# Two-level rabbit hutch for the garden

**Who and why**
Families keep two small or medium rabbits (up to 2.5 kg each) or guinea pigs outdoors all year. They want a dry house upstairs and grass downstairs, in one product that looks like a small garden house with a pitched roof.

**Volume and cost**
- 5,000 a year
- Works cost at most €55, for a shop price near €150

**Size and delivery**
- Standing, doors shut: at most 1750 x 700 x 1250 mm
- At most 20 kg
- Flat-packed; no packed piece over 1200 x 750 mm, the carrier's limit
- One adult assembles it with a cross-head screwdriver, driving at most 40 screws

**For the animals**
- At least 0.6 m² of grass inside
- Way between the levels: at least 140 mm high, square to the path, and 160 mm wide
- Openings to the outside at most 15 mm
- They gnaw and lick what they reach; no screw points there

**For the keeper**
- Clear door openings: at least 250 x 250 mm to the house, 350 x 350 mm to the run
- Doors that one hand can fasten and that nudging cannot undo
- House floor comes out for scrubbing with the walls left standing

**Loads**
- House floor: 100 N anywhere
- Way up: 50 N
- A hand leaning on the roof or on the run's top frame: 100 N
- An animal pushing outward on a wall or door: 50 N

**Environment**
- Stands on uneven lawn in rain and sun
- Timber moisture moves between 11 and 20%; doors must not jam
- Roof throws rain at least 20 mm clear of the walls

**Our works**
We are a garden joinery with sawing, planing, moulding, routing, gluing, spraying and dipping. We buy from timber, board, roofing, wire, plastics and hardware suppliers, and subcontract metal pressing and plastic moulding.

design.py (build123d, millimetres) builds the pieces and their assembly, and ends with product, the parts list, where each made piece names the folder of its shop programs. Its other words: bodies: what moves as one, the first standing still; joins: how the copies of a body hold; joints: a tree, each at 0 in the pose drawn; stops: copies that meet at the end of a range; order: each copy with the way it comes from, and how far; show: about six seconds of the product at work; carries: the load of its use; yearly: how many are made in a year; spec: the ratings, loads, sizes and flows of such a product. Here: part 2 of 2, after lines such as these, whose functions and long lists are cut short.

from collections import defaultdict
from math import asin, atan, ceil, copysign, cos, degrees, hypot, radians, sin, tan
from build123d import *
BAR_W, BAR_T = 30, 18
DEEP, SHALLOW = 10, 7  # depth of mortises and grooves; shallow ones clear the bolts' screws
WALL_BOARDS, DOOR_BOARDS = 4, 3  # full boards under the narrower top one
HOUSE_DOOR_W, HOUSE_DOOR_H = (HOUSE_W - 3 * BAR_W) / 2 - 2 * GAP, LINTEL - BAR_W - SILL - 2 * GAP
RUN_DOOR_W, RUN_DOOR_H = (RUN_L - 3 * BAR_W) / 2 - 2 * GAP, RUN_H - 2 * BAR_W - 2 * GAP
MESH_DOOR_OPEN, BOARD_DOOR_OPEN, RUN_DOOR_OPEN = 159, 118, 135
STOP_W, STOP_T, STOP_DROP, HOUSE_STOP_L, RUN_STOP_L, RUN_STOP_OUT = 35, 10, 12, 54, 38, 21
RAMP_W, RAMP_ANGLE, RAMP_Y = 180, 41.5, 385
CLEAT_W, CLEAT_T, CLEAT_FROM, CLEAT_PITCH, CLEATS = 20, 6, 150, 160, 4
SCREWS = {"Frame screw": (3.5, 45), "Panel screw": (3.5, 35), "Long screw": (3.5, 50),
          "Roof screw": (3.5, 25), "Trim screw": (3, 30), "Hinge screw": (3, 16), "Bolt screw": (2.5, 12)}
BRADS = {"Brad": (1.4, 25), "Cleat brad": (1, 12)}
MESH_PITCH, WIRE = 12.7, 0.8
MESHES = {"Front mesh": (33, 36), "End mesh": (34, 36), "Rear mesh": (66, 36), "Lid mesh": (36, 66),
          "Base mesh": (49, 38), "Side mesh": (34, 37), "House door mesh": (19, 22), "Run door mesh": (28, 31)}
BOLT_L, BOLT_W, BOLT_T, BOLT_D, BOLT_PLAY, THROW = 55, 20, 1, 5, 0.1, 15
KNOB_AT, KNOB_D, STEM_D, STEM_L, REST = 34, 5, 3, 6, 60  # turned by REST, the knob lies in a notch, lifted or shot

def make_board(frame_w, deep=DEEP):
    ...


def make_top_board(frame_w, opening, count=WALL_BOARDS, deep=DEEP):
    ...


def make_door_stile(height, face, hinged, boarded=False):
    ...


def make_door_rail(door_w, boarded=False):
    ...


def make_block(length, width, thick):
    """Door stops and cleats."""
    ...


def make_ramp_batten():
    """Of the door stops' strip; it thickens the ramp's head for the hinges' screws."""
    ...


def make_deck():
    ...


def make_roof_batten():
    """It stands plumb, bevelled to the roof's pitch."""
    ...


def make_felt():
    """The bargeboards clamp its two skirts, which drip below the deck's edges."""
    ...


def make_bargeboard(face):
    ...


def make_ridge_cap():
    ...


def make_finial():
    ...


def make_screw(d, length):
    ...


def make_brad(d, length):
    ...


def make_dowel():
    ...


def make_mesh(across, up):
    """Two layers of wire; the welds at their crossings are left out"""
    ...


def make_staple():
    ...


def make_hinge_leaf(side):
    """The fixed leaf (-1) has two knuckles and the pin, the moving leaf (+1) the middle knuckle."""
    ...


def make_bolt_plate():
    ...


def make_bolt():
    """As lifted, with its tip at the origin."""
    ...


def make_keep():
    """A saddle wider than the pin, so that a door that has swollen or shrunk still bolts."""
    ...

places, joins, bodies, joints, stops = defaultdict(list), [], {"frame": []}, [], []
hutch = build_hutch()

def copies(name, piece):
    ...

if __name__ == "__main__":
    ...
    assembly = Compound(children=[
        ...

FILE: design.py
        *copies("Ramp batten", make_ramp_batten()),  # Ramp batten
        *copies("Cleat", make_block(RAMP_W, CLEAT_W, CLEAT_T)),  # Cleat
        *copies("Mesh door hinge stile", make_door_stile(HOUSE_DOOR_H, -1, True)),  # Mesh door hinge stile

        *copies("Mesh door bolt stile", make_door_stile(HOUSE_DOOR_H, 1, False)),  # Mesh door bolt stile
        *copies("Mesh door rail", make_door_rail(HOUSE_DOOR_W)),  # Mesh door rail
        *copies("Board door hinge stile", make_door_stile(HOUSE_DOOR_H, 1, True, True)),  # Board door hinge stile
        *copies("Board door bolt stile", make_door_stile(HOUSE_DOOR_H, -1, False, True)),  # Board door bolt stile
        *copies("Board door rail", make_door_rail(HOUSE_DOOR_W, True)),  # Board door rail
        *copies("Door board", make_board(HOUSE_DOOR_W, SHALLOW)),  # Door board
        *copies("Door top board", make_top_board(HOUSE_DOOR_W, HOUSE_DOOR_H - 2 * BAR_W, DOOR_BOARDS, SHALLOW)),  # Door top board
        *copies("Run door hinge stile", make_door_stile(RUN_DOOR_H, 1, True)),  # Run door hinge stile
        *copies("Run door bolt stile", make_door_stile(RUN_DOOR_H, -1, False)),  # Run door bolt stile
        *copies("Run door rail", make_door_rail(RUN_DOOR_W)),  # Run door rail
        *copies("House door stop", make_block(HOUSE_STOP_L, STOP_W, STOP_T)),  # House door stop
        *copies("Run door stop", make_block(RUN_STOP_L, STOP_W, STOP_T)),  # Run door stop
        *copies("Deck", make_deck()),  # Deck
        *copies("Roof batten", make_roof_batten()),  # Roof batten
        *copies("Felt", make_felt()),  # Felt
        *copies("Left bargeboard", make_bargeboard(-1)),  # Left bargeboard
        *copies("Right bargeboard", make_bargeboard(1)),  # Right bargeboard
        *copies("Ridge cap", make_ridge_cap()),  # Ridge cap
        *copies("Finial", make_finial()),  # Finial
        *copies("Front mesh", make_mesh(*MESHES["Front mesh"])),  # Front mesh
        *copies("End mesh", make_mesh(*MESHES["End mesh"])),  # End mesh
        *copies("Rear mesh", make_mesh(*MESHES["Rear mesh"])),  # Rear mesh
        *copies("Lid mesh", make_mesh(*MESHES["Lid mesh"])),  # Lid mesh
        *copies("Base mesh", make_mesh(*MESHES["Base mesh"])),  # Base mesh
        *copies("Side mesh", make_mesh(*MESHES["Side mesh"])),  # Side mesh
        *copies("House door mesh", make_mesh(*MESHES["House door mesh"])),  # House door mesh
        *copies("Run door mesh", make_mesh(*MESHES["Run door mesh"])),  # Run door mesh
        *copies("Frame screw", make_screw(*SCREWS["Frame screw"])),  # Frame screw
        *copies("Panel screw", make_screw(*SCREWS["Panel screw"])),  # Panel screw
        *copies("Long screw", make_screw(*SCREWS["Long screw"])),  # Long screw
        *copies("Roof screw", make_screw(*SCREWS["Roof screw"])),  # Roof screw
        *copies("Trim screw", make_screw(*SCREWS["Trim screw"])),  # Trim screw
        *copies("Hinge screw", make_screw(*SCREWS["Hinge screw"])),  # Hinge screw
        *copies("Bolt screw", make_screw(*SCREWS["Bolt screw"])),  # Bolt screw
        *copies("Brad", make_brad(*BRADS["Brad"])),  # Brad
        *copies("Cleat brad", make_brad(*BRADS["Cleat brad"])),  # Cleat brad
        *copies("Staple", make_staple()),  # Staple
        *copies("Dowel", make_dowel()),  # Dowel
        *copies("Hinge fixed leaf", make_hinge_leaf(-1)),  # Hinge fixed leaf
        *copies("Hinge moving leaf", make_hinge_leaf(1)),  # Hinge moving leaf
        *copies("Bolt plate", make_bolt_plate()),  # Bolt plate
        *copies("Bolt", make_bolt()),  # Bolt
        *copies("Keep", make_keep()),  # Keep
    ])

STEEL = {"material": "zinc steel", "finish": "zinc steel"}
HINGE = {"bought": "butt hinge 40 x 25 x 1, steel, 2 screws a leaf, 4 kg a pair", **STEEL}
BOLT = {"bought": "barrel bolt 55 x 20, notched open and shut, with keep, bolt 5, zinc steel", **STEEL}
bought = {
    **{name: {"bought": f"WOOD {d}x{length}"} for name, (d, length) in SCREWS.items()},
    **{name: {"bought": f"nail {d} x {length}, lost head {1.5 * d:.1f}, galvanised steel", **STEEL} for name, (d, length) in BRADS.items()},
    # The mesh is bought by the roll and sheared along its wires
    **{name: {"bought": f"galvanised welded wire mesh {MESH_PITCH} x {WIRE}, {across} x {up} squares", **STEEL}
       for name, (across, up) in MESHES.items()},
    "Staple": {"bought": "staple 90/16, crown 5.7 x leg 16, wire 1.05 x 1.25, galvanised steel", **STEEL},
    "Dowel": {"bought": "wood dowel 6 x 25, beech, fluted", "material": "beech", "finish": "beech"},
    "Hinge fixed leaf": HINGE, "Hinge moving leaf": HINGE, "Bolt plate": BOLT, "Bolt": BOLT, "Keep": BOLT,
}
# The felt is bitumen roofing felt with green grit, and the plywood an exterior grade
MATERIALS = {name: "spruce" for name in places if name not in bought}
MATERIALS.update({"Floor": "plywood", "Ramp": "plywood", "Deck": "plywood", "Felt": "felt"})
# The panels are glued bare and then dipped in stain; here each piece lists the dip as its last step
made = {name: {"folder": name.lower().replace(" ", "_"), "material": material,
               "finish": "#67897a felt" if name == "Felt" else f"#c87e44 stained {material}"} for name, material in MATERIALS.items()}
OUT_OF_NOTCHES = {"mesh bolt.turn": -REST, "board bolt.turn": -REST, "run bolt.turn": 0}
INTO_NOTCHES = {"mesh bolt.turn": 0, "board bolt.turn": 0, "run bolt.turn": REST}

product = {
    "name": "Two-level rabbit hutch with side run",
    "yearly": 5000,
    "pieces": {**made, **bought},
    "bodies": bodies,
    "joins": joins,
    "joints": joints,
    "stops": stops,
    "order": hutch.steps,
    "show": [
        {"move": {"run bolt.slide": THROW}, "seconds": 0.4},
        {"move": {"run bolt.turn": REST}, "seconds": 0.3},
        {"move": {"mesh door": -MESH_DOOR_OPEN, "board door": -BOARD_DOOR_OPEN, "run door": -RUN_DOOR_OPEN}, "seconds": 1.8},
        {"move": OUT_OF_NOTCHES, "seconds": 0.3},
        {"move": {"mesh bolt.slide": -THROW, "board bolt.slide": -THROW, "run bolt.slide": 0}, "seconds": 0.4},
        {"move": INTO_NOTCHES, "seconds": 0.5},
        {"move": OUT_OF_NOTCHES, "seconds": 0.3},
        {"move": {"mesh bolt.slide": 0, "board bolt.slide": 0, "run bolt.slide": THROW}, "seconds": 0.4},
        {"move": INTO_NOTCHES, "seconds": 0.3},
        {"move": {"mesh door": 0, "board door": 0, "run door": 0}, "seconds": 1.8},
    ],
    "carries": [{"on": ["Floor-1"], "newtons": 100}, {"on": ["Ramp-1"], "newtons": 50}],
    "spec": {"size": [None, None, 1100], "grams": 17500},
}
